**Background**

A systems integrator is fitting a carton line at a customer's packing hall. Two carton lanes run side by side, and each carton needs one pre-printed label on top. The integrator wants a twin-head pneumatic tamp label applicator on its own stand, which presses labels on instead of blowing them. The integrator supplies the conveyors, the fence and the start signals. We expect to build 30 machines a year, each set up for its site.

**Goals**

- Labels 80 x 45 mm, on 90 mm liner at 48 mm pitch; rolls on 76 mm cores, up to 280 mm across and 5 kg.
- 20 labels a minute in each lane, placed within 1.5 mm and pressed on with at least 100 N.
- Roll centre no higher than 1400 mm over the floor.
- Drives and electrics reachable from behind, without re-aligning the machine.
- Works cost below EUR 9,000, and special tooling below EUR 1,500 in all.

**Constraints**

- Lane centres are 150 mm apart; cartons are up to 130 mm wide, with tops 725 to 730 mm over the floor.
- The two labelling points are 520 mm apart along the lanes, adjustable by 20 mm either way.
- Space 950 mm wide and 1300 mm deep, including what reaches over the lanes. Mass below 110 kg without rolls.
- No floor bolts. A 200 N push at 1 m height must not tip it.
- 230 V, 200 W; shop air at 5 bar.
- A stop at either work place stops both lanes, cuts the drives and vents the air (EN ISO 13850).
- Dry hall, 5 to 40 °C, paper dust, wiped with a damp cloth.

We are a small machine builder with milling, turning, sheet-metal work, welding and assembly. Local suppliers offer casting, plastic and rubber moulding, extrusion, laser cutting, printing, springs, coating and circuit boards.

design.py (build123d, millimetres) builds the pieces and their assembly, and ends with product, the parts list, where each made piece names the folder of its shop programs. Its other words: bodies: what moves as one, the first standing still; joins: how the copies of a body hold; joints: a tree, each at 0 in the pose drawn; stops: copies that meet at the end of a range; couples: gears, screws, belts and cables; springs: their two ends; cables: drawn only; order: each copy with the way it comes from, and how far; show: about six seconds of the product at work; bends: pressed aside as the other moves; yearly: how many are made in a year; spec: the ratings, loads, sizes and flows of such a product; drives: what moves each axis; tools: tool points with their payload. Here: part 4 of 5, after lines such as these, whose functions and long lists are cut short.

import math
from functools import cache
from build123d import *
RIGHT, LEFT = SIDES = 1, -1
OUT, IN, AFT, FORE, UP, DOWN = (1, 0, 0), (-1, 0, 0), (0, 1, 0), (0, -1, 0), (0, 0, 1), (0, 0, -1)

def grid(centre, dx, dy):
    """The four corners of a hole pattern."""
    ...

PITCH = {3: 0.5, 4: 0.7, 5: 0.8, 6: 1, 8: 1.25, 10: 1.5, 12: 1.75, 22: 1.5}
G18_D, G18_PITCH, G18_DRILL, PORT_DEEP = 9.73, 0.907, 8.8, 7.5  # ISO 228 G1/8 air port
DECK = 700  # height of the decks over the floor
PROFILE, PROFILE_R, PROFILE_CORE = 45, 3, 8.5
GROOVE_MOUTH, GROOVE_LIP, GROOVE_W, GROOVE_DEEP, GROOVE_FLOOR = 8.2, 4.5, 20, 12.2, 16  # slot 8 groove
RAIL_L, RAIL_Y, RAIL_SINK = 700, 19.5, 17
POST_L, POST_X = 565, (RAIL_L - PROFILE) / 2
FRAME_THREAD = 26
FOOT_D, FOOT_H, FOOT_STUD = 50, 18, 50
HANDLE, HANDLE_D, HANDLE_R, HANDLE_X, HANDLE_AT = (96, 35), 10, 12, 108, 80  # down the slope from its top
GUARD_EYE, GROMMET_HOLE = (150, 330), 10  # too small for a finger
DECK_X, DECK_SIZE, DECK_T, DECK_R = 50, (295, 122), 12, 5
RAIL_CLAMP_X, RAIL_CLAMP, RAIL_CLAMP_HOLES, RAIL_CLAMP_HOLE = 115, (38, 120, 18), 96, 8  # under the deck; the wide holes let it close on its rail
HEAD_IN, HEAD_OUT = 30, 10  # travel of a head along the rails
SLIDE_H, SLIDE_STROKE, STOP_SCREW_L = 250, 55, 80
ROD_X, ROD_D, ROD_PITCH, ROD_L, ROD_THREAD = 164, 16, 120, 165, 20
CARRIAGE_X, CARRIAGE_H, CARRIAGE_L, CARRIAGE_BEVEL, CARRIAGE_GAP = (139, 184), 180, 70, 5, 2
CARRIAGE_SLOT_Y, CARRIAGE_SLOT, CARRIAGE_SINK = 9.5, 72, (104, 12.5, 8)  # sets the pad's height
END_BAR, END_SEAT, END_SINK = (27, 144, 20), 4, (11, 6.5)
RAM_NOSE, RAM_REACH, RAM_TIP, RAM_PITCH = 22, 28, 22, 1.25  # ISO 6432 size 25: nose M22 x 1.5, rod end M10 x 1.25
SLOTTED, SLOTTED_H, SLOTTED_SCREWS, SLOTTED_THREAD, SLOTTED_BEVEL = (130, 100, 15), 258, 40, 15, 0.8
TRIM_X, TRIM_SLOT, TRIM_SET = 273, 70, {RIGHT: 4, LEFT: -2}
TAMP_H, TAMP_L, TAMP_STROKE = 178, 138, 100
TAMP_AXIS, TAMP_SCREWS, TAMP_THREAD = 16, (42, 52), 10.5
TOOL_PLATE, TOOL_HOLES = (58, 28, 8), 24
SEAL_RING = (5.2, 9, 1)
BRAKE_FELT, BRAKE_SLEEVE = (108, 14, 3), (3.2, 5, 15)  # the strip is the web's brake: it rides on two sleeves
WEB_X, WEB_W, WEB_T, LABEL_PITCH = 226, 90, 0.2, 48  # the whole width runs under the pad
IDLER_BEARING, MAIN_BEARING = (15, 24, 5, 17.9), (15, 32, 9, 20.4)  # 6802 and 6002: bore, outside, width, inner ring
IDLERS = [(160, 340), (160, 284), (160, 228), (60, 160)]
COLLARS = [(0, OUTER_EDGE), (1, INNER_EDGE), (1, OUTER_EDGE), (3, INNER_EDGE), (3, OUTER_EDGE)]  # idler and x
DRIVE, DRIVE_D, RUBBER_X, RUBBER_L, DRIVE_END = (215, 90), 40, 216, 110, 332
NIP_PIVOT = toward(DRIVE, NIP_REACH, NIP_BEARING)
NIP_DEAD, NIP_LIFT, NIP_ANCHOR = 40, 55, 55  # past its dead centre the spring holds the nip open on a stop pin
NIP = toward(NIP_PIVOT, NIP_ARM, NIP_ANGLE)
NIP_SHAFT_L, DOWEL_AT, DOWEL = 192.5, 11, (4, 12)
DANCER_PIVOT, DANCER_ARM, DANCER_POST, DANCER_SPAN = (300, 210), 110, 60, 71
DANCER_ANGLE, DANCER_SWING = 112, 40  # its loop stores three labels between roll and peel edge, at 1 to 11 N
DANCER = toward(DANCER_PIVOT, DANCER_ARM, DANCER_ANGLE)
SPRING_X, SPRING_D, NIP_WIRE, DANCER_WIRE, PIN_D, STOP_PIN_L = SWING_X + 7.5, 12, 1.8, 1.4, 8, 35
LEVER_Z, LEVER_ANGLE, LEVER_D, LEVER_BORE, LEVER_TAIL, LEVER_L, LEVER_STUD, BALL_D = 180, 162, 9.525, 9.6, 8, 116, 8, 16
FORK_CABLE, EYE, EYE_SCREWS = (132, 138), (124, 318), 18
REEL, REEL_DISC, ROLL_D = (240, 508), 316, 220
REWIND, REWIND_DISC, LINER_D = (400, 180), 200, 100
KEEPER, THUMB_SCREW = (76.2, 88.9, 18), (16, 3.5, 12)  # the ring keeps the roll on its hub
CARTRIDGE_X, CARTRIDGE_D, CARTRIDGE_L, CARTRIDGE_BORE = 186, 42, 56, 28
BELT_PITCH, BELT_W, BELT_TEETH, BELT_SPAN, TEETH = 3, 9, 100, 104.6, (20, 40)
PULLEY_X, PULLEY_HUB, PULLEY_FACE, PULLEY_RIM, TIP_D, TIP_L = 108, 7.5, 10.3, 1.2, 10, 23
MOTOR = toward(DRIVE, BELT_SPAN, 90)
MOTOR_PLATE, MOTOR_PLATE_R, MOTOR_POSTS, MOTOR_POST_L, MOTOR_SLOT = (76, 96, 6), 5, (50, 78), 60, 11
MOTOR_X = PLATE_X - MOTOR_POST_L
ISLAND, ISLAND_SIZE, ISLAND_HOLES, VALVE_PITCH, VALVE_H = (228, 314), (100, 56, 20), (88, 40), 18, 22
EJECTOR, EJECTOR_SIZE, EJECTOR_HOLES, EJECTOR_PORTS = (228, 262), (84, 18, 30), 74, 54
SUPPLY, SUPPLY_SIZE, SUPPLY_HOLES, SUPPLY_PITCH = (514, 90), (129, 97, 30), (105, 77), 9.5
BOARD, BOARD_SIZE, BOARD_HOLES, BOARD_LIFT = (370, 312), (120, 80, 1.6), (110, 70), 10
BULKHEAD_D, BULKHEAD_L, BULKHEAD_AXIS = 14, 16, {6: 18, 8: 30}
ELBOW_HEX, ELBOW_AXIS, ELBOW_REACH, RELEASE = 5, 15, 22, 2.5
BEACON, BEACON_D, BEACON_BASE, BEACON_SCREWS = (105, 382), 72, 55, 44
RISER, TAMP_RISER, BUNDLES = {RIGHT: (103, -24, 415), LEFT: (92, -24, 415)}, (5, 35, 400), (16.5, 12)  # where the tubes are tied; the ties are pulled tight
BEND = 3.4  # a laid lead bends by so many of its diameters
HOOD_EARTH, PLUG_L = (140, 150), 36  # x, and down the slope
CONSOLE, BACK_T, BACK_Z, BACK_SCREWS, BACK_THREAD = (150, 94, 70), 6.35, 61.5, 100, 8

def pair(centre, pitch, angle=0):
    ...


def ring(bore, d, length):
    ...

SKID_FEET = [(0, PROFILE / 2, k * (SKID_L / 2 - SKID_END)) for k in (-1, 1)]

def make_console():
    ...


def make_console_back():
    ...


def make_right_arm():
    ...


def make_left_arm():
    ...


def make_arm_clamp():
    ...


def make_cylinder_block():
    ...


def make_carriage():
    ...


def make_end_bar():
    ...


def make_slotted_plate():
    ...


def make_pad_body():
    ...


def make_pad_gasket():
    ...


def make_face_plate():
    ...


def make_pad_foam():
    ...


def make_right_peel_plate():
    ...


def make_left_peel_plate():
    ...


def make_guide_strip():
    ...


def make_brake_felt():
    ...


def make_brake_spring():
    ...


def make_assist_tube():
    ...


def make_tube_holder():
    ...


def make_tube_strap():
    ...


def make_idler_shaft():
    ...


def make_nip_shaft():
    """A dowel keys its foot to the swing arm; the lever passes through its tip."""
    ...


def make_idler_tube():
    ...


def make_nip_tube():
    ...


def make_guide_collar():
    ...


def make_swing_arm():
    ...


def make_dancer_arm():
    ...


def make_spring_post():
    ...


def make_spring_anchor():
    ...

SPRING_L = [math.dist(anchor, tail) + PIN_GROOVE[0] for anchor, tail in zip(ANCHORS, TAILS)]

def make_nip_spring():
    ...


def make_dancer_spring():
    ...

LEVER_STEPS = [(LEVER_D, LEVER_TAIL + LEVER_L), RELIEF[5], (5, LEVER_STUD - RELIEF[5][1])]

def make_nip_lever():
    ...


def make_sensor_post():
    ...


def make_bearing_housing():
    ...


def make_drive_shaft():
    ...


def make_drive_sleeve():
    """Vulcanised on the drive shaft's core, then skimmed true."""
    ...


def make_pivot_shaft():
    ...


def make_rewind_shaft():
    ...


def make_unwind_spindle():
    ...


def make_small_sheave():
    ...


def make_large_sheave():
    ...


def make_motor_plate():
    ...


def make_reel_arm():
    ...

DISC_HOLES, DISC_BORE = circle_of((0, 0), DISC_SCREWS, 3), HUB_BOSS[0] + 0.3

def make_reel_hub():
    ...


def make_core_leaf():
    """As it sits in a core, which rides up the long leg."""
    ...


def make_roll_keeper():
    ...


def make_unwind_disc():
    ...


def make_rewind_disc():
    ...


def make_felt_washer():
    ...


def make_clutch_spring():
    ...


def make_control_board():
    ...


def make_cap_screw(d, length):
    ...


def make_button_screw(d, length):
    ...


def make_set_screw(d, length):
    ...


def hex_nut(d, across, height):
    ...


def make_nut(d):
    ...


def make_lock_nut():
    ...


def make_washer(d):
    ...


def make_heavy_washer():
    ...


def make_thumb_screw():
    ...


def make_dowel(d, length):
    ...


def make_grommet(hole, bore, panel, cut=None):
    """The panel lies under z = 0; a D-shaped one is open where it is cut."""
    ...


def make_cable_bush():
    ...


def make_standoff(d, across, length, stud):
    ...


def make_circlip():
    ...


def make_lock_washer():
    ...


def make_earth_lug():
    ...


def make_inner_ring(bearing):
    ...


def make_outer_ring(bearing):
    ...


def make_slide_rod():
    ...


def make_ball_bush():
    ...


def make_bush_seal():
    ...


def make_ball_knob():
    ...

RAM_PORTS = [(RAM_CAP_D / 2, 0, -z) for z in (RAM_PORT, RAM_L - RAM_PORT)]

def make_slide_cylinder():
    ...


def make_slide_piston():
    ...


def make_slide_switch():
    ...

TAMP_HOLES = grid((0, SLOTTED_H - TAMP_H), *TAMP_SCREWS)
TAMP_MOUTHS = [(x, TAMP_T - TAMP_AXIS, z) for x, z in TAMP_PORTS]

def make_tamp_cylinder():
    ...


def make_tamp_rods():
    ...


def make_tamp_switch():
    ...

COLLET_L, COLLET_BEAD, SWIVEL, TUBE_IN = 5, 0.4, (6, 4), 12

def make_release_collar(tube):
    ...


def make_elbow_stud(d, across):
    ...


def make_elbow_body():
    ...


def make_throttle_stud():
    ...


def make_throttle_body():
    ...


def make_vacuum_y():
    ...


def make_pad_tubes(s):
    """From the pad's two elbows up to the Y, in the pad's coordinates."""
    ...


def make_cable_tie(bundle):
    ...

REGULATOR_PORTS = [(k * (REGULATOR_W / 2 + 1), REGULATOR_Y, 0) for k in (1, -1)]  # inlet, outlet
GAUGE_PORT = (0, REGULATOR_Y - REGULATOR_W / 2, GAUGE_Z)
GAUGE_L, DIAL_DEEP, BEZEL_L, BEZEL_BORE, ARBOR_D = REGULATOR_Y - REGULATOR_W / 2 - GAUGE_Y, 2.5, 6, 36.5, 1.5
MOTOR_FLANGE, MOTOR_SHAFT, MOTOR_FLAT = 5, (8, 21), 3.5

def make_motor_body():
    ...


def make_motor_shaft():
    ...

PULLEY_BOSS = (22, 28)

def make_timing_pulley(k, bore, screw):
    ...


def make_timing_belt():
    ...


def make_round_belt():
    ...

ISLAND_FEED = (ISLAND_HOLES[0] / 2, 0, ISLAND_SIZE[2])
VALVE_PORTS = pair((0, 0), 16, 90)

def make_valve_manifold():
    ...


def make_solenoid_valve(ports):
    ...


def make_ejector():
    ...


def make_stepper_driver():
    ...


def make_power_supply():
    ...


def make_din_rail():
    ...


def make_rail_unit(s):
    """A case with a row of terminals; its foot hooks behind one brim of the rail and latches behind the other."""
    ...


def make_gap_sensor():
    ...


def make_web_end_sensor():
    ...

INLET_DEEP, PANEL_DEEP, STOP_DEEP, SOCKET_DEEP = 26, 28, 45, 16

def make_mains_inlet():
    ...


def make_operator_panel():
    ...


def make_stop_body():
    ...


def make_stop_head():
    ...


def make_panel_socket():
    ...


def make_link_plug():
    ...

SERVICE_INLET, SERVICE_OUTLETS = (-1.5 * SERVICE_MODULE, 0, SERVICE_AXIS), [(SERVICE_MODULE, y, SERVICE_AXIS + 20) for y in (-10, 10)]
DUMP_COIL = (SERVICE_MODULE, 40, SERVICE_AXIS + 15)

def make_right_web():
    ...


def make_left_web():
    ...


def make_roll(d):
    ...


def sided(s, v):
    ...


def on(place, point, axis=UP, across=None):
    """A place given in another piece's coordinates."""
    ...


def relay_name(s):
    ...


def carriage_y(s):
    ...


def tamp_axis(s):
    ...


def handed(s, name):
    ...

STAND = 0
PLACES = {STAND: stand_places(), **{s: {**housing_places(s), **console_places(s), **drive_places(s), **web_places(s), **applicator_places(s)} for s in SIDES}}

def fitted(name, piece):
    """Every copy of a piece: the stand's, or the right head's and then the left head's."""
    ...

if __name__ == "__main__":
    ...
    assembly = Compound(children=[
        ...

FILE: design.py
        *fitted("Console back", make_console_back()),  # Console back
        *fitted("Console back screw", make_cap_screw(6, 16)),  # Console back screw
        *fitted("Console grommet", make_grommet(GROMMET_HOLE, 4.2, BACK_T)),  # Console grommet
        *fitted("Console", make_console()),  # Console
        *fitted("Console screw", make_button_screw(3, 8)),  # Console screw
        *fitted("Stop button", make_stop_body()),  # Stop button
        *fitted("Stop button head", make_stop_head()),  # Stop button head
        *fitted("Stop button nut", hex_nut(22, 27, 3)),  # Stop button nut
        *fitted("Start socket", make_panel_socket()),  # Start socket
        *fitted("Link socket", make_panel_socket()),  # Link socket
        *fitted("Link plug", make_link_plug()),  # Link plug
        *fitted("Socket nut", hex_nut(16, 19, 2.5)),  # Socket nut
        *fitted("Operator panel", make_operator_panel()),  # Operator panel
        *fitted("Mains inlet", make_mains_inlet()),  # Mains inlet
        *fitted("Bearing housing", make_bearing_housing()),  # Bearing housing
        *fitted("Main bearing inner ring", make_inner_ring(MAIN_BEARING)),  # Main bearing inner ring
        *fitted("Main bearing outer ring", make_outer_ring(MAIN_BEARING)),  # Main bearing outer ring
        *fitted("Housing screw", make_cap_screw(5, 16)),  # Housing screw
        *fitted("Drive shaft", make_drive_shaft()),  # Drive shaft
        *fitted("Drive sleeve", make_drive_sleeve()),  # Drive sleeve
        *fitted("Rewind shaft", make_rewind_shaft()),  # Rewind shaft
        *fitted("Small sheave", make_small_sheave()),  # Small sheave
        *fitted("Large sheave", make_large_sheave()),  # Large sheave
        *fitted("Sheave screw", make_set_screw(5, 8)),  # Sheave screw
        *fitted("Round belt", make_round_belt()),  # Round belt
        *fitted("Motor", make_motor_body()),  # Motor
        *fitted("Motor shaft", make_motor_shaft()),  # Motor shaft
        *fitted("Motor plate", make_motor_plate()),  # Motor plate
        *fitted("Motor screw", make_cap_screw(4, 10)),  # Motor screw
        *fitted("Motor post", make_standoff(6, 10, MOTOR_POST_L, 10)),  # Motor post
        *fitted("Motor plate washer", make_washer(6)),  # Motor plate washer
        *fitted("Motor plate screw", make_cap_screw(6, 16)),  # Motor plate screw
        *fitted("Motor pulley", make_timing_pulley(0, MOTOR_SHAFT[0], 4)),  # Motor pulley
        *fitted("Drive pulley", make_timing_pulley(1, TIP_D, 4)),  # Drive pulley
        *fitted("Pulley screw", make_set_screw(4, 6)),  # Pulley screw
        *fitted("Timing belt", make_timing_belt()),  # Timing belt
        *fitted("Valve manifold", make_valve_manifold()),  # Valve manifold
        *fitted("Cylinder valve", make_solenoid_valve(VALVE_PORTS)),  # Cylinder valve
        *fitted("Blow valve", make_solenoid_valve(VALVE_PORTS[1:])),  # Blow valve
        *fitted("Manifold screw", make_cap_screw(4, 30)),  # Manifold screw
        *fitted("Ejector", make_ejector()),  # Ejector
        *fitted("Ejector screw", make_cap_screw(4, 16)),  # Ejector screw
        *fitted("Stepper driver", make_stepper_driver()),  # Stepper driver
        *fitted("Driver screw", make_cap_screw(4, 12)),  # Driver screw
        *fitted("Power supply", make_power_supply()),  # Power supply
        *fitted("Supply screw", make_cap_screw(3, 16)),  # Supply screw
        *fitted("Control board", make_control_board()),  # Control board
        *fitted("Board post", make_standoff(3, 5.5, BOARD_LIFT, 6)),  # Board post
        *fitted("Board screw", make_cap_screw(3, 6)),  # Board screw
        *fitted("DIN rail", make_din_rail()),  # DIN rail
        *fitted("DIN rail screw", make_button_screw(4, 10)),  # DIN rail screw
        *fitted("Safety relay", make_rail_unit(RIGHT)),  # Safety relay
        *fitted("Terminal block", make_rail_unit(LEFT)),  # Terminal block
        *fitted("Earth washer", make_lock_washer()),  # Earth washer
        *fitted("Earth lug", make_earth_lug()),  # Earth lug
        *fitted("Earth screw", make_cap_screw(4, 10)),  # Earth screw
        *fitted("Idler shaft", make_idler_shaft()),  # Idler shaft
        *fitted("Nip shaft", make_nip_shaft()),  # Nip shaft
        *fitted("Idler tube", make_idler_tube()),  # Idler tube
        *fitted("Nip tube", make_nip_tube()),  # Nip tube
        *fitted("Idler bearing inner ring", make_inner_ring(IDLER_BEARING)),  # Idler bearing inner ring
        *fitted("Idler bearing outer ring", make_outer_ring(IDLER_BEARING)),  # Idler bearing outer ring
        *fitted("Idler circlip", make_circlip()),  # Idler circlip
        *fitted("Idler washer", make_heavy_washer()),  # Idler washer
        *fitted("Idler screw", make_button_screw(8, 25)),  # Idler screw
        *fitted("Guide collar", make_guide_collar()),  # Guide collar
        *fitted("Collar screw", make_set_screw(4, 5)),  # Collar screw
        *fitted("Swing arm", make_swing_arm()),  # Swing arm
        *fitted("Dancer arm", make_dancer_arm()),  # Dancer arm
        *fitted("Pivot shaft", make_pivot_shaft()),  # Pivot shaft
        *fitted("Pivot circlip", make_circlip()),  # Pivot circlip
        *fitted("Stop pin", make_dowel(PIN_D, STOP_PIN_L)),  # Stop pin
        *fitted("Nip dowel", make_dowel(*DOWEL)),  # Nip dowel
        *fitted("Spring post", make_spring_post()),  # Spring post
        *fitted("Spring anchor", make_spring_anchor()),  # Spring anchor
        *fitted("Nip spring", make_nip_spring()),  # Nip spring
        *fitted("Dancer spring", make_dancer_spring()),  # Dancer spring
        *fitted("Nip lever", make_nip_lever()),  # Nip lever
        *fitted("Lever screw", make_set_screw(5, 6)),  # Lever screw
        *fitted("Ball knob", make_ball_knob()),  # Ball knob
        *fitted("Sensor post", make_sensor_post()),  # Sensor post
        *fitted("Gap sensor", make_gap_sensor()),  # Gap sensor
        *fitted("Sensor post screw", make_cap_screw(8, 25)),  # Sensor post screw
        *fitted("Gap sensor screw", make_cap_screw(6, 25)),  # Gap sensor screw
        *fitted("Cable bush", make_cable_bush()),  # Cable bush
        *fitted("Web end sensor", make_web_end_sensor()),  # Web end sensor
        *fitted("Web end screw", make_cap_screw(4, 20)),  # Web end screw
        *fitted("Reel arm", make_reel_arm()),  # Reel arm
        *fitted("Reel arm screw", make_cap_screw(8, 22)),  # Reel arm screw
        *fitted("Unwind spindle", make_unwind_spindle()),  # Unwind spindle
        *fitted("Spindle screw", make_cap_screw(8, 20)),  # Spindle screw
        *fitted("Felt washer", make_felt_washer()),  # Felt washer
        *fitted("Reel hub", make_reel_hub()),  # Reel hub
        *fitted("Core leaf", make_core_leaf()),  # Core leaf
        *fitted("Leaf screw", make_button_screw(4, 10)),  # Leaf screw
        *fitted("Roll keeper", make_roll_keeper()),  # Roll keeper
        *fitted("Thumb screw", make_thumb_screw()),  # Thumb screw
        *fitted("Unwind disc", make_unwind_disc()),  # Unwind disc
        *fitted("Rewind disc", make_rewind_disc()),  # Rewind disc
        *fitted("Disc screw", make_button_screw(4, 12)),  # Disc screw
        *fitted("Spring seat", make_washer(14)),  # Spring seat
        *fitted("Clutch spring", make_clutch_spring()),  # Clutch spring
        *fitted("Clutch washer", make_washer(12)),  # Clutch washer
        *fitted("Clutch nut", make_lock_nut()),  # Clutch nut
        *fitted("Label roll", make_roll(ROLL_D)),  # Label roll
        *fitted("Liner roll", make_roll(LINER_D)),  # Liner roll
        *fitted("Right web", make_right_web()),  # Right web
        *fitted("Left web", make_left_web()),  # Left web
        *fitted("Right arm", make_right_arm()),  # Right arm
        *fitted("Left arm", make_left_arm()),  # Left arm
        *fitted("Arm clamp", make_arm_clamp()),  # Arm clamp
        *fitted("Arm clamp screw", make_cap_screw(8, 35)),  # Arm clamp screw
        *fitted("Cylinder block", make_cylinder_block()),  # Cylinder block
        *fitted("Block washer", make_washer(8)),  # Block washer
        *fitted("Block screw", make_cap_screw(8, 25)),  # Block screw
        *fitted("Slide rod", make_slide_rod()),  # Slide rod
        *fitted("Rod screw", make_cap_screw(6, 35)),  # Rod screw
        *fitted("End bar", make_end_bar()),  # End bar
        *fitted("End bar screw", make_cap_screw(6, 25)),  # End bar screw
        *fitted("Stop screw", make_cap_screw(8, STOP_SCREW_L)),  # Stop screw
        *fitted("Stop nut", make_nut(8)),  # Stop nut
        *fitted("Carriage", make_carriage()),  # Carriage
        *fitted("Ball bush", make_ball_bush()),  # Ball bush
        *fitted("Bush seal", make_bush_seal()),  # Bush seal
        *fitted("Bush screw", make_set_screw(5, 12)),  # Bush screw
        *fitted("Slide cylinder", make_slide_cylinder()),  # Slide cylinder
        *fitted("Slide piston", make_slide_piston()),  # Slide piston
        *fitted("Slide switch", make_slide_switch()),  # Slide switch
        *fitted("Slotted plate", make_slotted_plate()),  # Slotted plate
        *fitted("Height washer", make_washer(6)),  # Height washer
        *fitted("Height screw", make_cap_screw(6, 50)),  # Height screw
        *fitted("Tamp cylinder", make_tamp_cylinder()),  # Tamp cylinder
        *fitted("Tamp rods", make_tamp_rods()),  # Tamp rods
        *fitted("Tamp switch", make_tamp_switch()),  # Tamp switch
        *fitted("Trim washer", make_washer(6)),  # Trim washer
        *fitted("Trim screw", make_cap_screw(6, 25)),  # Trim screw
        *fitted("Throttle stud", make_throttle_stud()),  # Throttle stud
        *fitted("Throttle body", make_throttle_body()),  # Throttle body
        *fitted("Throttle collar", make_release_collar(6)),  # Throttle collar
        *fitted("Elbow stud", make_elbow_stud(G18_D, 13)),  # Elbow stud
        *fitted("Elbow body", make_elbow_body()),  # Elbow body
        *fitted("Elbow collar", make_release_collar(6)),  # Elbow collar
        *fitted("Pad body", make_pad_body()),  # Pad body
        *fitted("Pad sealing ring", ring(*SEAL_RING)),  # Pad sealing ring
        *fitted("Pad screw", make_cap_screw(5, 25)),  # Pad screw
        *fitted("Pad gasket", make_pad_gasket()),  # Pad gasket
        *fitted("Face plate", make_face_plate()),  # Face plate
        *fitted("Pad foam", make_pad_foam()),  # Pad foam
        *fitted("Face screw", make_cap_screw(3, 14)),  # Face screw
        *fitted("Right pad tubes", make_pad_tubes(RIGHT)),  # Right pad tubes
        *fitted("Left pad tubes", make_pad_tubes(LEFT)),  # Left pad tubes
        *fitted("Vacuum Y", make_vacuum_y()),  # Vacuum Y
        *fitted("Y collar", make_release_collar(6)),  # Y collar
        *fitted("Y stem collar", make_release_collar(8)),  # Y stem collar
        *fitted("Right peel plate", make_right_peel_plate()),  # Right peel plate
        *fitted("Left peel plate", make_left_peel_plate()),  # Left peel plate
        *fitted("Peel screw", make_cap_screw(5, 16)),  # Peel screw
        *fitted("Guide strip", make_guide_strip()),  # Guide strip
        *fitted("Brake felt", make_brake_felt()),  # Brake felt
        *fitted("Brake sleeve", ring(*BRAKE_SLEEVE)),  # Brake sleeve
        *fitted("Brake spring", make_brake_spring()),  # Brake spring
        *fitted("Strip washer", make_washer(3)),  # Strip washer
        *fitted("Strip screw", make_cap_screw(3, 20)),  # Strip screw
        *fitted("Tube strap", make_tube_strap()),  # Tube strap
        *fitted("Strap screw", make_cap_screw(5, 16)),  # Strap screw
        *fitted("Tube holder", make_tube_holder()),  # Tube holder
        *fitted("Holder screw", make_cap_screw(4, 22)),  # Holder screw
        *fitted("Tube set screw", make_set_screw(4, 5)),  # Tube set screw
        *fitted("Assist tube", make_assist_tube()),  # Assist tube
        *fitted("Tube plug", make_cap_screw(6, 8)),  # Tube plug
        *fitted("Jet elbow stud", make_elbow_stud(6, 10)),  # Jet elbow stud
        *fitted("Jet elbow body", make_elbow_body()),  # Jet elbow body
        *fitted("Jet elbow collar", make_release_collar(6)),  # Jet elbow collar
        *fitted("Riser tie", make_cable_tie(BUNDLES[0])),  # Riser tie
        *fitted("Cable tie", make_cable_tie(BUNDLES[1])),  # Cable tie
    ])


# The product

def copies(s, *names):
    """The names of the copies that the stand or one head has of these pieces."""
    earlier = list(PLACES)[:list(PLACES).index(s)]
    return [f"{name}-{sum(len(PLACES[e].get(name, [])) for e in earlier) + k + 1}" for name in names for k in range(len(PLACES[s][name]))]


def one(s, name, k=0):
    return copies(s, name)[k]


def some(s, k, count, *names):
    """The k-th run of so many copies of each piece."""
    return [copy for name in names for copy in copies(s, name)[k * count:(k + 1) * count]]


def xyz(v):
    return [round(c, 3) + 0 for c in Vector(v)]


def point(s, x, y, h):
    return xyz((s * x, y, DECK + h))


def label(s, name):
    return handed(s, name).lower()


def made(material, finish, *names, **more):
    return {name: {"folder": name.lower().replace(" ", "_"), "material": material, "finish": finish, **more} for name in names}


def standard(finish, **parts):
    return {name.replace("_", " "): {"bought": sold, "finish": finish} for name, sold in parts.items()}


def unit(sold, material, finish, grams, *threads, **more):
    return {"bought": sold, "material": material, "finish": finish, "grams": grams, **({"threads": list(threads)} if threads else {}), **more}


def thread(male, d, start, way, length, pitch=None):
    return {"male": male, "d": d, "pitch": pitch or PITCH[d], "from": xyz(start), "to": xyz(Vector(start) + Vector(way) * length)}


def port(mouth, way, length=PORT_DEEP):
    return thread(False, G18_D, mouth, way, length, G18_PITCH)


ORIGIN = (0, 0, 0)
PORT_STUD = thread(True, G18_D, ORIGIN, DOWN, 6, G18_PITCH)
ANODISED, BRUSHED, BLACK, BLUE = "anodised aluminium", "brushed stainless steel", "black plastic", "#3f7be0 plastic"
SLOT_NUT = unit("T-slot nut M8 for slot 8, slide-in, 22 long, steel", "mild steel", "zinc steel", 12.6, thread(False, 8, (0, 0, 1.2), DOWN, 7.6))
PANEL_NUT = unit("thin panel nut M14x1, hexagon 17, 4 thick, brass", "brass", "nickel", 3.3, thread(False, BULKHEAD_D, ORIGIN, UP, 4, 1))
BULKHEAD_STUD = thread(True, BULKHEAD_D, ORIGIN, DOWN, BULKHEAD_L, 1)
PANEL_ELBOW, LARGE_ELBOW = (f"push-in bulkhead elbow M14x1, {tube} mm tube, swivelling, 10 bar" for tube in (6, 8))
PORT_ELBOW, JET_ELBOW = (f"push-in elbow {size}, 6 mm tube, slim, swivelling, 10 bar" for size in ("G1/8", "M6"))
THROTTLE, VACUUM_Y = "one-way exhaust throttle G1/8, 6 mm tube, 10 bar", "push-in Y 8 mm to 2 x 6 mm tube"
REGULATOR_UNIT = "pressure regulator G1/8, 0.5 to 8.5 bar, with bracket and 40 mm gauge"
RAM = "round air cylinder ISO 6432, 25 x 75, nose mounted, magnetic piston, 245 N at 5 bar"
TAMP = "guided air cylinder 20 x 100, twin guide rods, magnetic piston, 157 N at 5 bar"
STEPPER, BALL_BUSH = "stepper motor NEMA 23, 56 long, D shaft 8, 24 V 2.8 A, 1.2 N m", "linear ball bush LM16LUU, 16 x 28 x 70, sealed"
VALVES = "valve island 24 V 1.5 W a coil, with two 5/3 exhaust-centre and two 3/2 solenoid valves, a 0.7 mm supply restrictor under each 5/3, push-in ports, silenced exhaust"
CIRCLIP = unit("shaft circlip DIN 471 15 x 1, groove 14.3 x 1.1", "spring steel", "blackened spring steel", 0.72)
SOCKET_THREADS = thread(True, 16, ORIGIN, DOWN, SOCKET_DEEP, 1), thread(False, 12, (0, 0, 14), DOWN, 9, 1)
LOCK_WASHER_UNIT = unit("toothed lock washer for M4, 8 across, 0.5 thick, stainless", "stainless steel", "stainless steel", 0.13)
LUG = unit("crimp ring lug M4, bent up 90 degrees, for 1.5 mm2 wire, tinned copper", "copper", "tin", 0.7)
BEACON_UNIT, STOP_BUTTON = "signal beacon 72 mm, LED 24 V 2 W, amber", "emergency stop switch, one-piece, 22 mm hole, 40 mm head, 2 NC, 24 V 6 A"

PIECES = {
    **made("aluminium 6063-T6", ANODISED, "Cross rail", "Cross tie", "Side rail"),
    **made("aluminium 6063-T6", ANODISED, "Skid", threads=[thread(False, 10, (x, y - GROOVE_DEEP, z), FORE, PROFILE - 2 * GROOVE_DEEP) for x, y, z in SKID_FEET]),
    **made("aluminium 6063-T6", ANODISED, "Post", threads=[thread(False, 10, ORIGIN, UP, FRAME_THREAD), thread(False, 10, (0, 0, POST_L), DOWN, FRAME_THREAD)]),
    **made("aluminium 6061-T6", ANODISED, "End bar", threads=[thread(False, 8, ORIGIN, UP, END_BAR[2])]),
    **made("aluminium 6061-T6", ANODISED, "Corner plate", "Deck", "Rail clamp", "Side plate", "Bar sleeve", "Bearing housing", "Small sheave", "Large sheave", "Motor plate",
           "Idler tube", "Nip tube", "Guide collar", "Swing arm", "Reel arm", "Unwind disc", "Rewind disc", "Right arm", "Left arm", "Arm clamp", "Cylinder block",
           "Carriage", "Slotted plate", "Pad body", "Face plate", "Tube strap", "Tube holder", "Dancer arm", "Roll keeper", "Console arm", "Console back"),
    **made("aluminium 5052-H32", ANODISED, "Console"),
    **made("aluminium 6061-T6", "black anodised aluminium", "Window guard"),
    **made("stainless steel 304", BRUSHED, "Right cover", "Left cover", "Right hood", "Left hood", "Hood tongue", "Right peel plate", "Left peel plate", "Guide strip", "Assist tube"),

    **made("stainless steel 303", "stainless steel", "Cross bar", "Drive shaft", "Rewind shaft", "Unwind spindle", "Idler shaft", "Spring post", "Spring anchor", "Sensor post",
           "Pivot shaft", "Nip shaft"),
    **made("stainless steel 303", "stainless steel", "Nip lever", threads=[thread(True, 5, (0, 0, LEVER_L + LEVER_STUD), DOWN, LEVER_STEPS[-1][1])]),
    **made("stainless steel 304", "stainless steel", "Nip spring", "Dancer spring", "Clutch spring", "Brake spring"),
    **made("stainless spring steel 301", "stainless steel", "Core leaf"),
    **made("acetal (POM)", "white plastic", "Reel hub"),
    **made("rubber NBR", "black rubber", "Drive sleeve", "Pad gasket"),
    **made("foam", "black foam", "Pad foam"),
    **made("felt", "grey felt", "Felt washer", "Brake felt"),
    **made("FR4", "green", "Control board"),
    **standard("stainless steel",
               Foot_nut="ISO4032 M10", Rail_screw="ISO4762 M10x55", Tie_screw="ISO4762 M10x55", Corner_screw="ISO4762 M8x16", Service_screw="ISO4762 M8x16",
               Deck_screw="ISO4762 M6x25", Rail_clamp_screw="ISO4762 M6x50", Head_washer="ISO7089 M8", Head_screw="ISO4762 M8x30", Bar_screw="ISO7380 M8x25",
               Cover_screw="ISO7380 M4x10", Regulator_screw="ISO4762 M4x10", Regulator_nut="ISO4032 M4", Beacon_screw="ISO4762 M4x10", Housing_screw="ISO4762 M5x16",
               Sheave_screw="ISO4026 M5x8", Motor_screw="ISO4762 M4x10", Motor_plate_screw="ISO4762 M6x16", Pulley_screw="ISO4026 M4x6", Manifold_screw="ISO4762 M4x30",
               Ejector_screw="ISO4762 M4x16", Driver_screw="ISO4762 M4x12", Supply_screw="ISO4762 M3x16", Board_screw="ISO4762 M3x6",
               Earth_screw="ISO4762 M4x10", Idler_screw="ISO7380 M8x25", Collar_screw="ISO4026 M4x5", Sensor_post_screw="ISO4762 M8x25", Reel_arm_screw="ISO4762 M8x22",
               Spindle_screw="ISO4762 M8x20", Disc_screw="ISO7380 M4x12", Spring_seat="ISO7089 M14", Clutch_washer="ISO7089 M12", Clutch_nut="ISO7040 M12",
               Arm_clamp_screw="ISO4762 M8x35", Block_washer="ISO7089 M8", Block_screw="ISO4762 M8x25", Rod_screw="ISO4762 M6x35", End_bar_screw="ISO4762 M6x25",
               Stop_nut="ISO4032 M8", Bush_screw="ISO4026 M5x12", Height_screw="ISO4762 M6x50", Trim_washer="ISO7089 M6",
               Trim_screw="ISO4762 M6x25", Pad_screw="ISO4762 M5x25", Face_screw="ISO4762 M3x14", Peel_screw="ISO4762 M5x16", Strip_washer="ISO7089 M3",
               Strip_screw="ISO4762 M3x20", Strap_screw="ISO4762 M5x16", Holder_screw="ISO4762 M4x22", Tube_set_screw="ISO4026 M4x5", Tube_plug="ISO4762 M6x8",
               Web_end_screw="ISO4762 M4x20", Gap_sensor_screw="ISO4762 M6x25", Height_washer="ISO7089 M6", Motor_plate_washer="ISO7089 M6", Hood_screw="ISO7380 M4x10",
               Bonding_screw="ISO7380 M4x8", Bonding_nut="ISO4032 M4", Stop_pin="ISO2338 8x35", Lever_screw="ISO4026 M5x6", Nip_dowel="ISO2338 4x12",
               Skid_screw="ISO4762 M10x55", Rail_clamp_washer="ISO7089 M6", Regulator_washer="ISO7089 M4",
               Floor_screw="ISO7380 M4x10", Handle_screw="ISO4762 M4x10", DIN_rail_screw="ISO7380 M4x10", Leaf_screw="ISO7380 M4x10",
               Console_arm_screw="ISO4762 M6x22", Console_back_screw="ISO4762 M6x16", Console_screw="ISO7380 M3x8"),
    **standard("steel", Main_bearing_inner_ring="BEARING 6002", Main_bearing_outer_ring="BEARING 6002", Idler_bearing_inner_ring="BEARING 6802", Idler_bearing_outer_ring="BEARING 6802"),
    **{name: unit("heavy washer DIN 7349 M8", "stainless steel 304", "stainless steel", 9) for name in ("Bar washer", "Idler washer")},
    "Corner nut": SLOT_NUT, "Service nut": SLOT_NUT, "Head nut": SLOT_NUT,
    "Levelling foot": unit("levelling foot M10 x 50, base 50, 150 kg", "zinc steel", "zinc steel", 65, thread(True, 10, (0, 0, FOOT_H), UP, FOOT_STUD)),
    "Air service unit": unit("filter regulator with lockable shut-off and solenoid soft-start dump valve 24 V 2 W, 8 mm push-in ports, 10 bar", "aluminium", "light grey paint", 810),
    "Panel elbow": unit(PANEL_ELBOW, "PBT", BLACK, 16, BULKHEAD_STUD), "Panel elbow collar": unit(PANEL_ELBOW, "acetal", BLUE, 0.3), "Panel elbow nut": PANEL_NUT,
    "Large elbow": unit(LARGE_ELBOW, "PBT", BLACK, 19, BULKHEAD_STUD), "Large elbow collar": unit(LARGE_ELBOW, "acetal", BLUE, 0.4), "Large elbow nut": PANEL_NUT,
    "Regulator": unit(REGULATOR_UNIT, "aluminium", "#d9dce2 paint", 160, port(GAUGE_PORT, AFT), *[port(p, (-p[0] / abs(p[0]), 0, 0)) for p in REGULATOR_PORTS]),
    "Regulator bracket": unit(REGULATOR_UNIT, "mild steel", "black paint", 35), "Regulator knob": unit(REGULATOR_UNIT, "acetal", BLACK, 25),
    "Gauge case": unit(REGULATOR_UNIT, "mild steel", "black paint", 50, thread(True, G18_D, (0, 0, DIAL_DEEP - GAUGE_L), DOWN, 6, G18_PITCH)),
    "Gauge bezel": unit(REGULATOR_UNIT, "stainless steel", "chrome", 4),
    "Gauge dial": unit(REGULATOR_UNIT, "aluminium", "white paint", 1.5), "Gauge pointer": unit(REGULATOR_UNIT, "aluminium", "black paint", 0.1),
    "Beacon base": unit(BEACON_UNIT, "ABS", "#e4e0cf plastic", 110, *[thread(False, 4, (*p, 0), UP, 11) for p in pair((0, 0), BEACON_SCREWS, 90)]),
    "Beacon lens": unit(BEACON_UNIT, "PC", "#e8a020 plastic", 45),
    "Stop button": unit(STOP_BUTTON, "pa6", BLACK, 45, thread(True, 22, ORIGIN, DOWN, 13)), "Stop button head": unit(STOP_BUTTON, "pa6", "red plastic", 14),
    "Stop button nut": unit("thin panel nut M22x1.5, hexagon 27, 3 thick, brass", "brass", "nickel", 6.4, thread(False, 22, ORIGIN, UP, 3)),
    "Start socket": unit("M12 panel socket, 4 pole, A-coded, M16x1 rear thread, 24 V 4 A", "brass", "nickel", 20, *SOCKET_THREADS),
    "Link socket": unit("M12 panel socket, 6 pole, M-coded, M16x1 rear thread, 24 V 8 A", "brass", "nickel", 20, *SOCKET_THREADS),
    "Link plug": unit("M12 cable plug, 6 pole, M-coded, straight, 24 V 8 A", "TPU", BLACK, 14, thread(True, 12, ORIGIN, DOWN, 8, 1)),
    "Socket nut": unit("thin panel nut M16x1, hexagon 19, 2.5 thick, brass", "brass", "nickel", 2.4, thread(False, 16, ORIGIN, UP, 2.5, 1)),
    "Safety relay": unit("safety relay 24 V 2.5 W, two-channel emergency stop, three NO contacts 6 A, for a 35 mm rail", "pa6", "yellow plastic", 160),
    "Terminal block": unit("terminal block, 14 spring terminals, 24 V 10 A, for a 35 mm rail", "pa6", "light grey plastic", 60),
    "DIN rail": unit("top-hat rail EN 60715 35 x 7.5, 50 long, punched", "mild steel", "zinc steel", 18),
    "Hood handle": unit("bow handle, 96 centres, 10 mm bar, tapped M4", "aluminium", ANODISED, 32, *[thread(False, 4, (*p, 0), UP, 12) for p in pair((0, 0), HANDLE[0])]),
    "Operator panel": unit("operator panel 72 x 72, text display and four keys, 5 V 0.25 W, snap-in", "ABS", "dark grey plastic", 95),
    "Mains inlet": unit("IEC C14 mains inlet with two-pole switch and 2 A fuse, 250 V, snap-in", "pa6", BLACK, 28),
    "Round belt": unit("round drive belt 4 mm, endless, 500 long", "polyurethane", "green", 7.8, flexible=True),  # stretched by 9 % on its sheaves
    "Timing belt": unit("timing belt round-tooth 3 mm, 9 wide, endless, 300 long, 100 teeth", "rubber", "black rubber", 5.9, flexible=True),
    "Motor": unit(STEPPER, "steel", "black paint", 680), "Motor shaft": unit(STEPPER, "steel", "steel", 20),
    "Motor post": unit("brass hexagon pillar M6 x 60, male and female", "brass", "brass", 43, thread(True, 6, ORIGIN, DOWN, 10), thread(False, 6, (0, 0, MOTOR_POST_L), DOWN, 13)),
    "Board post": unit("brass hexagon pillar M3 x 10, male and female", "brass", "brass", 2.2, thread(True, 3, ORIGIN, DOWN, 6), thread(False, 3, (0, 0, BOARD_LIFT), DOWN, 7)),
    **{name: unit(f"timing pulley HTD 3M, {TEETH[k]} teeth, 9 mm belt, bore {bore}", "aluminium", "aluminium", grams, thread(False, 4, (PULLEY_BOSS[k] / 2, 0, PULLEY_HUB / 2), IN, (PULLEY_BOSS[k] - bore) / 2))
       for k, (name, bore, grams) in enumerate((("Motor pulley", MOTOR_SHAFT[0], 15), ("Drive pulley", TIP_D, 50)))},
    "Valve manifold": unit(VALVES, "aluminium", "aluminium", 240), **{name: unit(VALVES, "aluminium", "light grey plastic", 55) for name in ("Cylinder valve", "Blow valve")},
    "Ejector": unit("vacuum ejector, 1 mm nozzle, with silencer, filter and vacuum switch 24 V", "PBT", "light grey plastic", 70),
    "Stepper driver": unit("stepper driver 24 to 50 V, 4.2 A, step and direction inputs", "aluminium", "black paint", 260),
    "Power supply": unit("enclosed power supply 24 V 108 W, 4.5 A, 129 x 97 x 30", "aluminium", "aluminium", 340, *[thread(False, 3, (*p, 0), UP, 4.6) for p in grid((0, 0), *SUPPLY_HOLES)]),
    "Idler circlip": CIRCLIP, "Pivot circlip": CIRCLIP,
    "Thumb screw": unit("knurled thumb screw DIN 653 M4 x 12, stainless", "stainless steel", "stainless steel", 6.5, thread(True, 4, ORIGIN, DOWN, THUMB_SCREW[2])),
    "Brake sleeve": unit("plain spacer 3.2 x 5 x 15, stainless", "stainless steel", "stainless steel", 1.4),
    "Ball knob": unit("ball knob 16 mm, M5, black", "phenolic plastic", BLACK, 2.7, thread(False, 5, ORIGIN, UP, LEVER_STUD + 2)),
    "Earth washer": LOCK_WASHER_UNIT, "Bonding washer": LOCK_WASHER_UNIT, "Earth lug": LUG, "Bonding lug": LUG,
    "Guard grommet": unit("push-in rubber cable grommet with a barb, hole 10, bore 6, for 3 mm sheet", "rubber", "black rubber", 0.7, flexible=True),
    "Console grommet": unit("push-in rubber cable grommet with a barb, hole 10, grips a 4 mm lead, for 6.35 mm plate", "rubber", "black rubber", 1.2, flexible=True),
    "Cover grommet": unit("rubber cable grommet with a barb, D-shaped, for a 20 mm notch in 1.5 mm sheet", "rubber", "black rubber", 1, flexible=True),
    "Cable bush": unit("push-in cable bush for a 9 mm hole, bore 6, 12 long, rubber", "rubber", "black rubber", 0.7),
    "Pad sealing ring": unit("flat sealing ring DIN 7603 5 x 9 x 1, copper, for M5", "copper, annealed", "copper", 0.38),
    "Stop screw": unit(f"socket head screw M8 x {STOP_SCREW_L}, threaded to the head, stainless", "stainless steel", "stainless steel", 34, thread(True, 8, ORIGIN, DOWN, STOP_SCREW_L)),
    "Gap sensor": unit("label gap fork sensor 24 V, 3 mm slot", "aluminium", "#b3202c paint", 55),
    "Web end sensor": unit("diffuse photoelectric sensor 24 V, side view", "ABS", BLACK, 25, *[thread(False, 4, (*p, 0), UP, 10) for p in pair((0, 0), EYE_SCREWS, 90)]),
    "Label roll": unit("roll of self-adhesive labels, 90 wide, 76 mm core", "paper", "white paper", 2700, prop=True),
    "Liner roll": unit("roll of spent liner, 90 wide, 76 mm core", "paper", "white paper", 260, prop=True),
    **{handed(s, "web"): unit(f"label web 90 wide, {label(s, 'head')}", "paper", "white paper", 25, prop=True, flexible=True) for s in SIDES},  # at rest, without its labels
    "Slide rod": unit("linear shaft 16 h6 x 165, hardened and hard-chromed, ends tapped M6", "hardened steel", "chrome", 250,
                      thread(False, 6, ORIGIN, UP, ROD_THREAD), thread(False, 6, (0, 0, ROD_L), DOWN, ROD_THREAD)),
    "Ball bush": unit(BALL_BUSH, "bearing steel", "ground steel", 144), "Bush seal": unit(BALL_BUSH, "rubber NBR", "black rubber", 0.4),
    "Slide cylinder": unit(RAM, "stainless steel", "stainless steel", 230, thread(True, 22, ORIGIN, UP, RAM_NOSE), *[port(p, IN) for p in RAM_PORTS]),
    "Slide piston": unit(RAM, "steel", "chrome", 110, thread(True, 10, (0, 0, RAM_REACH), UP, RAM_TIP, RAM_PITCH)),
    "Slide switch": unit("reed switch 24 V, twin lead, on a spring clip for a 25 mm round cylinder", "PBT", BLACK, 2),
    "Tamp cylinder": unit(TAMP, "aluminium", ANODISED, 760, *[thread(False, 6, (x, -TAMP_AXIS, z), AFT, TAMP_THREAD) for x, z in TAMP_HOLES], *[port(p, FORE, PORT_DEEP - 1) for p in TAMP_MOUTHS]),
    "Tamp rods": unit(TAMP, "stainless steel", "stainless steel", 245, *[thread(False, 5, (*p, 0), DOWN, TOOL_PLATE[2]) for p in pair((0, 0), TOOL_HOLES)]),
    "Tamp switch": unit("reed switch 24 V, twin lead, with a clip for a 4 mm cylinder groove", "PBT", BLACK, 0.8),
    "Throttle stud": unit(THROTTLE, "brass", "brass", 16, PORT_STUD), "Throttle body": unit(THROTTLE, "PBT", BLACK, 4), "Throttle collar": unit(THROTTLE, "acetal", BLUE, 0.3),
    "Elbow stud": unit(PORT_ELBOW, "brass", "brass", 8.9, PORT_STUD), "Elbow body": unit(PORT_ELBOW, "PBT", BLACK, 3), "Elbow collar": unit(PORT_ELBOW, "acetal", BLUE, 0.3),
    "Jet elbow stud": unit(JET_ELBOW, "brass", "brass", 4.5, thread(True, 6, ORIGIN, DOWN, 6)), "Jet elbow body": unit(JET_ELBOW, "PBT", BLACK, 3), "Jet elbow collar": unit(JET_ELBOW, "acetal", BLUE, 0.3),
    "Vacuum Y": unit(VACUUM_Y, "PBT", BLACK, 8), "Y collar": unit(VACUUM_Y, "acetal", BLUE, 0.3), "Y stem collar": unit(VACUUM_Y, "acetal", BLUE, 0.4),
    **{handed(s, "pad tubes"): unit("air tube 6 x 4, polyurethane, black, two lengths", "TPU", "black rubber", 9, tube=6) for s in SIDES},  # two tubes as one piece
    "Riser tie": unit("cable tie 2.5 x 100, black, trimmed", "pa6", BLACK, 0.25, flexible=True), "Cable tie": unit("cable tie 2.5 x 80, black, trimmed", "pa6", BLACK, 0.2, flexible=True),
}

ROLLERS = [f"idler {k + 1}" for k in range(len(IDLERS))] + ["dancer roller", "nip roller"]
DANCER_ROLLER, NIP_ROLLER = len(IDLERS), len(IDLERS) + 1
SWING_ARMS = [("nip arm", NIP_ROLLER), ("dancer arm", DANCER_ROLLER)]
THROTTLE_PARTS, ELBOW_PARTS = ("Throttle stud", "Throttle body", "Throttle collar"), ("Elbow stud", "Elbow body", "Elbow collar")
BEARING_RINGS, IDLER_RINGS = ("Main bearing inner ring", "Main bearing outer ring"), ("Idler bearing inner ring", "Idler bearing outer ring")


def shaft_of(s, k):
    return copies(s, "Idler shaft", "Nip shaft")[k]


def tube_of(s, k):
    return copies(s, "Idler tube", "Nip tube")[k]


def arm_of(s, k):
    return copies(s, "Swing arm", "Dancer arm")[k]


def head_bodies(s):
    # Guide collars, roll keepers, stop screw, motor plate and assist tube are set once and then clamped; they count as fixed
    collar = lambda k: [c for n, (idler, _) in enumerate(COLLARS) if idler == k for c in some(s, n, 1, "Guide collar", "Collar screw")]
    reel = lambda k: some(s, k, 1, "Reel hub", "Roll keeper", "Thumb screw") + some(s, k, 2, "Core leaf", "Leaf screw") + some(s, k, len(DISC_HOLES), "Disc screw")
    moving = {
        "carriage": copies(s, "Carriage", "Ball bush", "Bush seal", "Bush screw", "Slide piston"),
        "tamp bracket": copies(s, "Slotted plate", "Height washer", "Height screw"),
        "tamp unit": copies(s, "Tamp cylinder", "Tamp switch", "Trim washer", "Trim screw") + [one(s, "Cable tie")] + some(s, 1, 2, *THROTTLE_PARTS),
        "pad": copies(s, "Tamp rods", "Pad body", "Pad sealing ring", "Pad screw", "Pad gasket", "Face plate", "Pad foam", "Face screw", handed(s, "pad tubes"), "Vacuum Y", "Y collar", "Y stem collar") + some(s, 1, 2, *ELBOW_PARTS),
        **{name: [tube_of(s, k)] + some(s, k, 2, IDLER_RINGS[1]) + collar(k) for k, name in enumerate(ROLLERS)},
        **{name: [arm_of(s, k), shaft_of(s, roller)] + some(s, k, 1, "Pivot shaft", "Pivot circlip", "Spring post") + some(s, 2 + k, 2, BEARING_RINGS[0])
           + some(s, roller, 1, "Idler washer", "Idler screw", "Idler circlip") + some(s, roller, 2, IDLER_RINGS[0])
           + (copies(s, "Nip dowel", "Nip lever", "Lever screw", "Ball knob") if roller == NIP_ROLLER else []) for k, (name, roller) in enumerate(SWING_ARMS)},
        "drive roller": copies(s, "Drive shaft", "Drive sleeve", "Small sheave", "Drive pulley") + [one(s, "Sheave screw"), one(s, "Pulley screw", 1)] + some(s, 0, 2, BEARING_RINGS[0]),
        "rotor": copies(s, "Motor shaft", "Motor pulley") + [one(s, "Pulley screw")],
        "rewind shaft": copies(s, "Rewind shaft", "Large sheave") + some(s, 1, 1, "Sheave screw", "Felt washer", "Spring seat", "Clutch spring", "Clutch washer", "Clutch nut") + some(s, 1, 2, BEARING_RINGS[0]),
        "unwind reel": reel(0) + copies(s, "Unwind disc", "Label roll"),
        "rewind reel": reel(1) + copies(s, "Rewind disc", "Liner roll"),
    }
    taken = sum(moving.values(), copies(s, "Head nut", "Head washer", "Head screw"))
    return {label(s, name): parts for name, parts in {"head": [c for c in copies(s, *PLACES[s]) if c not in taken], **moving}.items()}


def head_joins(s):
    pressed = [(ring_, tube_of(s, k // 2)) for k, ring_ in enumerate(copies(s, IDLER_RINGS[1]))]
    pressed += [(ring_, one(s, "Bearing housing", k // 2)) for k, ring_ in enumerate(copies(s, BEARING_RINGS[1]))]
    pressed += [(shaft, arm_of(s, k)) for k, shaft in enumerate(copies(s, "Pivot shaft"))] + [(one(s, "Nip dowel"), one(s, "Swing arm"))]
    pressed += [(c, one(s, "Side plate")) for c in copies(s, "Cable bush", "Stop pin")]
    # Contact adhesive holds foam and felt; retaining compound holds the inner rings and the spring pins.
    # Set screws, the screws of the moving parts and the slide cylinder's nose and rod go in with thread lock, the tube plug with sealant.
    glued = [(one(s, "Pad foam"), one(s, "Face plate")), (one(s, "Brake felt"), one(s, "Guide strip")), *zip(copies(s, "Felt washer"), copies(s, "Unwind spindle", "Rewind shaft"))]
    glued += [(ring_, copies(s, "Drive shaft", "Rewind shaft", "Pivot shaft")[k // 2]) for k, ring_ in enumerate(copies(s, BEARING_RINGS[0]))]
    glued += [(ring_, shaft_of(s, k // 2)) for k, ring_ in enumerate(copies(s, IDLER_RINGS[0]))]
    glued += [(post, arm_of(s, k)) for k, post in enumerate(copies(s, "Spring post"))] + [(anchor, one(s, "Side plate")) for anchor in copies(s, "Spring anchor")]
    welded = [(tongue, one(s, handed(s, wall))) for k, wall in enumerate(("cover", "hood")) for tongue in some(s, k, 2, "Hood tongue")]  # three spot welds each
    snapped = [(one(s, "Mains inlet"), one(s, handed(s, "cover")))] + [(clip, shaft_of(s, k)) for k, clip in enumerate(copies(s, "Idler circlip"))]
    snapped += [p for a, b in (("Operator panel", "Console"), ("Pivot circlip", "Pivot shaft"), (relay_name(s), "DIN rail"), ("Throttle body", "Throttle stud"), ("Regulator knob", "Regulator"))
                for p in zip(copies(s, a), copies(s, b))]
    snapped += [(switch, one(s, "Slide cylinder")) for switch in copies(s, "Slide switch")]
    snapped += [(one(s, "Guard grommet"), one(s, "Window guard")) if s == RIGHT else (one(s, "Cover grommet"), one(s, "Left cover"))]
    pressed += [(one(s, "Gauge pointer"), one(s, "Gauge case"))]
    clipped = [(one(s, "Tamp switch"), one(s, "Tamp cylinder"))]
    pressed += [(collar, one(s, handed(s, "pad tubes"))) for collar in copies(s, "Y collar") + some(s, 1, 2, "Elbow collar")]  # the collets' claws grip the tubes and let go again
    crimped = [(one(s, "Gauge bezel"), one(s, "Gauge case"))]
    moulded = [(one(s, "Drive sleeve"), one(s, "Drive shaft"))]
    kinds = {"press": pressed, "glue": glued, "weld": welded, "snap": snapped, "clamp": clipped, "crimp": crimped, "overmould": moulded}
    return [[a, b, how] for how, pairs in kinds.items() for a, b in pairs]


TRIM_REACH = (TRIM_SLOT - TAMP_SCREWS[0] - 6) / 2
HEIGHT_RANGE = [k * (CARRIAGE_SLOT - SLOTTED_SCREWS - 6) / 2 + SLIDE_H - SLOTTED_H for k in (-1, 1)]


def head_joints(s):
    def joint(name, kind, parent, child, at, axis, **more):
        return {"name": label(s, name), "type": kind, "on": parent if parent == "stand" else label(s, parent), "moves": label(s, child), "at": at, "axis": xyz(axis), **more}

    def hinge(name, parent, centre, axis=OUT, child=None, x=WEB_X, **more):
        return joint(name, "hinge", parent, child or name, point(s, x, *centre), axis, **more)

    tamp = xyz((*tamp_axis(s), DECK + TAMP_H))
    carriers = ["head"] * len(IDLERS) + ["dancer arm", "nip arm"]
    return [
        joint("head position", "slide", "stand", "head", point(s, RAIL_CLAMP_X, RAIL_Y, -DECK_T), sided(s, OUT), range=[-HEAD_IN, HEAD_OUT], holds_by=[one(s, "Rail clamp"), one(STAND, "Cross rail")]),
        joint("slide", "slide", "head", "carriage", point(s, ROD_X, carriage_y(s) + CARRIAGE_L / 2, SLIDE_H), FORE, range=[0, SLIDE_STROKE]),
        joint("pad height", "slide", "carriage", "tamp bracket", xyz(PLACES[s]["Slotted plate"][0].position), UP, range=HEIGHT_RANGE, holds_by=[one(s, "Slotted plate"), one(s, "Carriage")]),
        joint("trim", "slide", "tamp bracket", "tamp unit", tamp, sided(s, OUT), range=[k * TRIM_REACH - TRIM_SET[s] for k in (-1, 1)], holds_by=[one(s, "Tamp cylinder"), one(s, "Slotted plate")]),
        joint("tamp", "slide", "tamp unit", "pad", tamp, DOWN, range=[0, TAMP_STROKE], after={label(s, "slide"): SLIDE_STROKE}),
        hinge("feed", "head", DRIVE, IN, "drive roller", CARTRIDGE_X), hinge("rotor", "head", MOTOR, IN, x=MOTOR_X), hinge("rewind", "head", REWIND, IN, "rewind shaft", CARTRIDGE_X),
        hinge("rewind clutch", "rewind shaft", REWIND, IN, "rewind reel", holds_by=[one(s, "Felt washer", 1), one(s, "Reel hub", 1)]),
        hinge("unwind", "head", REEL, child="unwind reel", holds_by=[one(s, "Felt washer"), one(s, "Reel hub")]),
        hinge("nip arm", "head", NIP_PIVOT, x=CARTRIDGE_X, range=[0, NIP_LIFT]), hinge("dancer arm", "head", DANCER_PIVOT, x=CARTRIDGE_X, range=[0, DANCER_SWING]),
        *[hinge(name, carrier, centre) for name, carrier, centre in zip(ROLLERS, carriers, IDLERS + [DANCER, NIP])],
    ]


def head_stops(s):
    stop = lambda name, at, a, b: {"joint": label(s, name), "at": at, "between": [a, b]}
    return [*[stop("head position", at, one(s, "Rail clamp"), one(s, "Head screw")) for at in (-HEAD_IN, HEAD_OUT)],
            stop("slide", 0, one(s, "Slide piston"), one(s, "Slide cylinder")), stop("slide", SLIDE_STROKE, one(s, "Carriage"), one(s, "Stop screw")),
            *[stop("pad height", at, screw, one(s, "Carriage")) for at, screw in zip(HEIGHT_RANGE, copies(s, "Height screw"))],
            *[stop("trim", k * TRIM_REACH - TRIM_SET[s], one(s, "Trim screw", 1 + k * s), one(s, "Slotted plate")) for k in (-1, 1)],
            *[stop("tamp", at, one(s, "Tamp rods"), one(s, "Tamp cylinder")) for at in (0, TAMP_STROKE)],
            stop("nip arm", 0, one(s, "Nip tube"), one(s, "Drive sleeve")), stop("nip arm", NIP_LIFT, one(s, "Swing arm"), one(s, "Stop pin")),
            *[stop("dancer arm", at, one(s, "Dancer arm"), pin) for at, pin in zip((0, DANCER_SWING), copies(s, "Stop pin")[1:])]]


def head_couples(s):
    couple = lambda name, a, b, **how: {"follows": label(s, name), "drive": label(s, "feed"), "between": [one(s, a), one(s, b)], **how}
    return [couple("rotor", "Motor pulley", "Drive pulley", belt=one(s, "Timing belt")), couple("rewind", "Large sheave", "Small sheave", belt=one(s, "Round belt")),
            couple("nip roller", "Nip tube", "Drive sleeve", friction=True)]


def head_springs(s):
    return [{"copy": one(s, name), "from": [label(s, "head"), xyz(PLACES[s][name][0].position)], "to": [label(s, arm_), xyz(on(PLACES[s][name][0], (0, 0, length)).position)]}
            for name, (arm_, _), length in zip(("Nip spring", "Dancer spring"), SWING_ARMS, SPRING_L)]


def head_drives(s):
    """Cylinders at 5 bar: rated is the pull, peak the push. The feed has the motor's running torque, doubled by the belt."""
    return [{"joint": label(s, "slide"), "by": copies(s, "Slide cylinder", "Slide piston"), "rated": 206, "peak": 245, "speed": 250},
            {"joint": label(s, "tamp"), "by": copies(s, "Tamp cylinder", "Tamp rods"), "rated": 132, "peak": 157, "speed": 300},
            {"joint": label(s, "feed"), "by": copies(s, "Motor", "Motor shaft"), "rated": 1.2, "peak": 1.5, "speed": 950}]


# Tubes and leads. A mark is a body, a point and a direction; at a fitting or terminal it points away from it.

TUBE, GREEN, WHITE, GREY = "black rubber", "#0f7a48 plastic", "white plastic", "dark grey plastic"
LIVE, NEUTRAL, EARTHED, PLUS, MINUS = "brown plastic", "blue plastic", "#9db52a plastic", "red plastic", "black plastic"


def normal(place, axis=UP):
    """An axis of a piece, as it lies in the product."""
    return (place * Pos(axis)).position - place.position


def mouth(s, name, k=0, at=ORIGIN, axis=UP, body="head"):
    place = PLACES[s][name][k]
    return "stand" if s == STAND else label(s, body), (place * Pos(at)).position, normal(place, axis)


def socket(s, name, k=0, body="head"):
    """The two marks where a tube lies in a push-in fitting."""
    return [mouth(s, f"{name} collar", k, (0, 0, z), body=body) for z in (-COLLET_L, RELEASE + 2)]


def free(s, *points, body="head"):
    return [(label(s, body), Vector(point(s, *p)), None) for p in points]


def entering(marks):
    return [(body, at, -way) for body, at, way in marks[::-1]]


def cable(d, finish, marks):
    return {"d": d, "finish": finish, "through": [[body, xyz(at), xyz(way)] for body, at, way in marks]}


def hose(d, finish, marks):
    """A tube that hangs freely through its marks."""
    def way(k):
        before, here, after = (marks[k + i][1] for i in (-1, 0, 1))
        return ((here - before).normalized() + (after - here).normalized()).normalized()
    return cable(d, finish, [(body, at, given or way(k)) for k, (body, at, given) in enumerate(marks)])


def laid(s, d, start, out, corners, back, end):
    """The marks of a lead that is laid in straight runs: it leaves so far, passes the corners, and enters from so far."""
    points = [start[1], start[1] + start[2] * out, *[Vector(point(s, *p)) for p in corners], end[1] + end[2] * back, end[1]]
    marks = [start]
    for before, here, after in zip(points, points[1:], points[2:]):
        u, v = (here - before).normalized(), (after - here).normalized()
        reach = BEND * d * math.tan(math.radians(u.get_angle(v) / 2))
        marks += [(start[0], here - u * reach, u), (start[0], here + v * reach, v)] * (reach > 0.5)
    marks += entering([end])
    return [marks[0]] + [b for a, b in zip(marks, marks[1:]) if (b[1] - a[1]).length > 0.5]


def lead(s, d, finish, start, out, *way, end):
    return cable(d, finish, laid(s, d, start, out, way[:-1], way[-1], end))


def twin(run, pins, end, d=1.6):
    """The two cores of a twin lead, side by side along one run; at one end they part to the pins of a plug."""
    ways = [Vector(way) for _, _, way in run["through"]]
    asides = [ways[0].cross(Vector(1, 1, 1)).normalized() * d / 2]
    for u, v in zip(ways, ways[1:]):
        asides.append(asides[-1].rotate(Axis(ORIGIN, u.cross(v)), u.get_angle(v)) if u.cross(v).length > 0.01 else asides[-1])
    cores = [[[body, Vector(at) + aside * k, way] for (body, at, way), aside in zip(run["through"], asides)] for k in (-1, 1)]
    for core, pin in zip(sorted(cores, key=lambda core: (core[end][1] - pins[0]).length), pins):
        core[end][1] = pin
    return [cable(d, run["finish"], core) for core in cores]


def supply_hose():
    hanging = [("stand", Vector(p), None) for p in ((-65, 625, 625), (0, 640, 500), (48, 640, 400), (50, 640, 250), (25, 645, 110))]
    return hose(8, GREEN, [mouth(STAND, "Air service unit", 0, SERVICE_INLET, IN), *hanging, ("stand", Vector(0, 740, 4), Vector(AFT))])


def stop_links():
    """The stop circuit's lead from head to head, and the lead from the right head to the dump valve; both hang slack."""
    plug = lambda s, k: [mouth(s, "Link plug", k, (0, 0, PLUG_L))]
    hanging = [("stand", Vector(point(RIGHT, *p)), None) for p in ((3, 705, 120), (25, 715, 0), (5, 715, -85), (-30, 715, -135), (-65, 715, -70), (-140, 715, 10), (-240, 685, 15))]
    return [hose(7, TUBE, plug(LEFT, 0) + free(LEFT, (105, 675, 195), (54, 690, 183)) + free(RIGHT, (-7, 690, 111), (42, 690, 34), (100, 680, 35)) + entering(plug(RIGHT, 0))),
            hose(5, TUBE, plug(RIGHT, 1) + free(RIGHT, (100, 680, 205), (41, 700, 212)) + hanging + entering([mouth(STAND, "Air service unit", 0, DUMP_COIL)]))]


def inside_air(s):
    valve = lambda k, upper: mouth(s, ("Cylinder valve", "Blow valve")[k // 2], k % 2, (*VALVE_PORTS[not upper], VALVE_H))
    wall = lambda name, k: mouth(s, name, k, (0, 0, -BULKHEAD_L), DOWN)
    vacuum, drive = (mouth(s, "Ejector", 0, (*p, EJECTOR_SIZE[2])) for p in pair((0, 0), EJECTOR_PORTS))
    slide_out = (lead(s, 6, TUBE, valve(0, False), 45, (88, 195, 240), 45, end=socket(s, "Throttle", 1)[0]) if s == RIGHT
                 else lead(s, 6, TUBE, valve(0, False), 25, (96, 150, 286), 50, end=wall("Panel elbow", 4)))
    return [lead(s, 6, TUBE, valve(0, True), 25, 60, end=wall("Panel elbow", 3 if s == RIGHT else 2)), slide_out,
            lead(s, 6, TUBE, valve(1, True), 38, 110, end=wall("Panel elbow", 0)), lead(s, 6, TUBE, valve(1, False), 50, 60, end=wall("Panel elbow", 1)),
            lead(s, 6, TUBE, valve(2, False), 68, 60, end=wall("Panel elbow", 2 if s == RIGHT else 3)),
            lead(s, 6, TUBE, valve(3, False), 24, 36, end=drive), lead(s, 8, GREEN, vacuum, 40, 60, end=wall("Large elbow", 0)),
            lead(s, 8, GREEN, wall("Large elbow", 1), 40, (60, 480, 110), (60, 320, 290), 95, end=mouth(s, "Valve manifold", 0, ISLAND_FEED))]
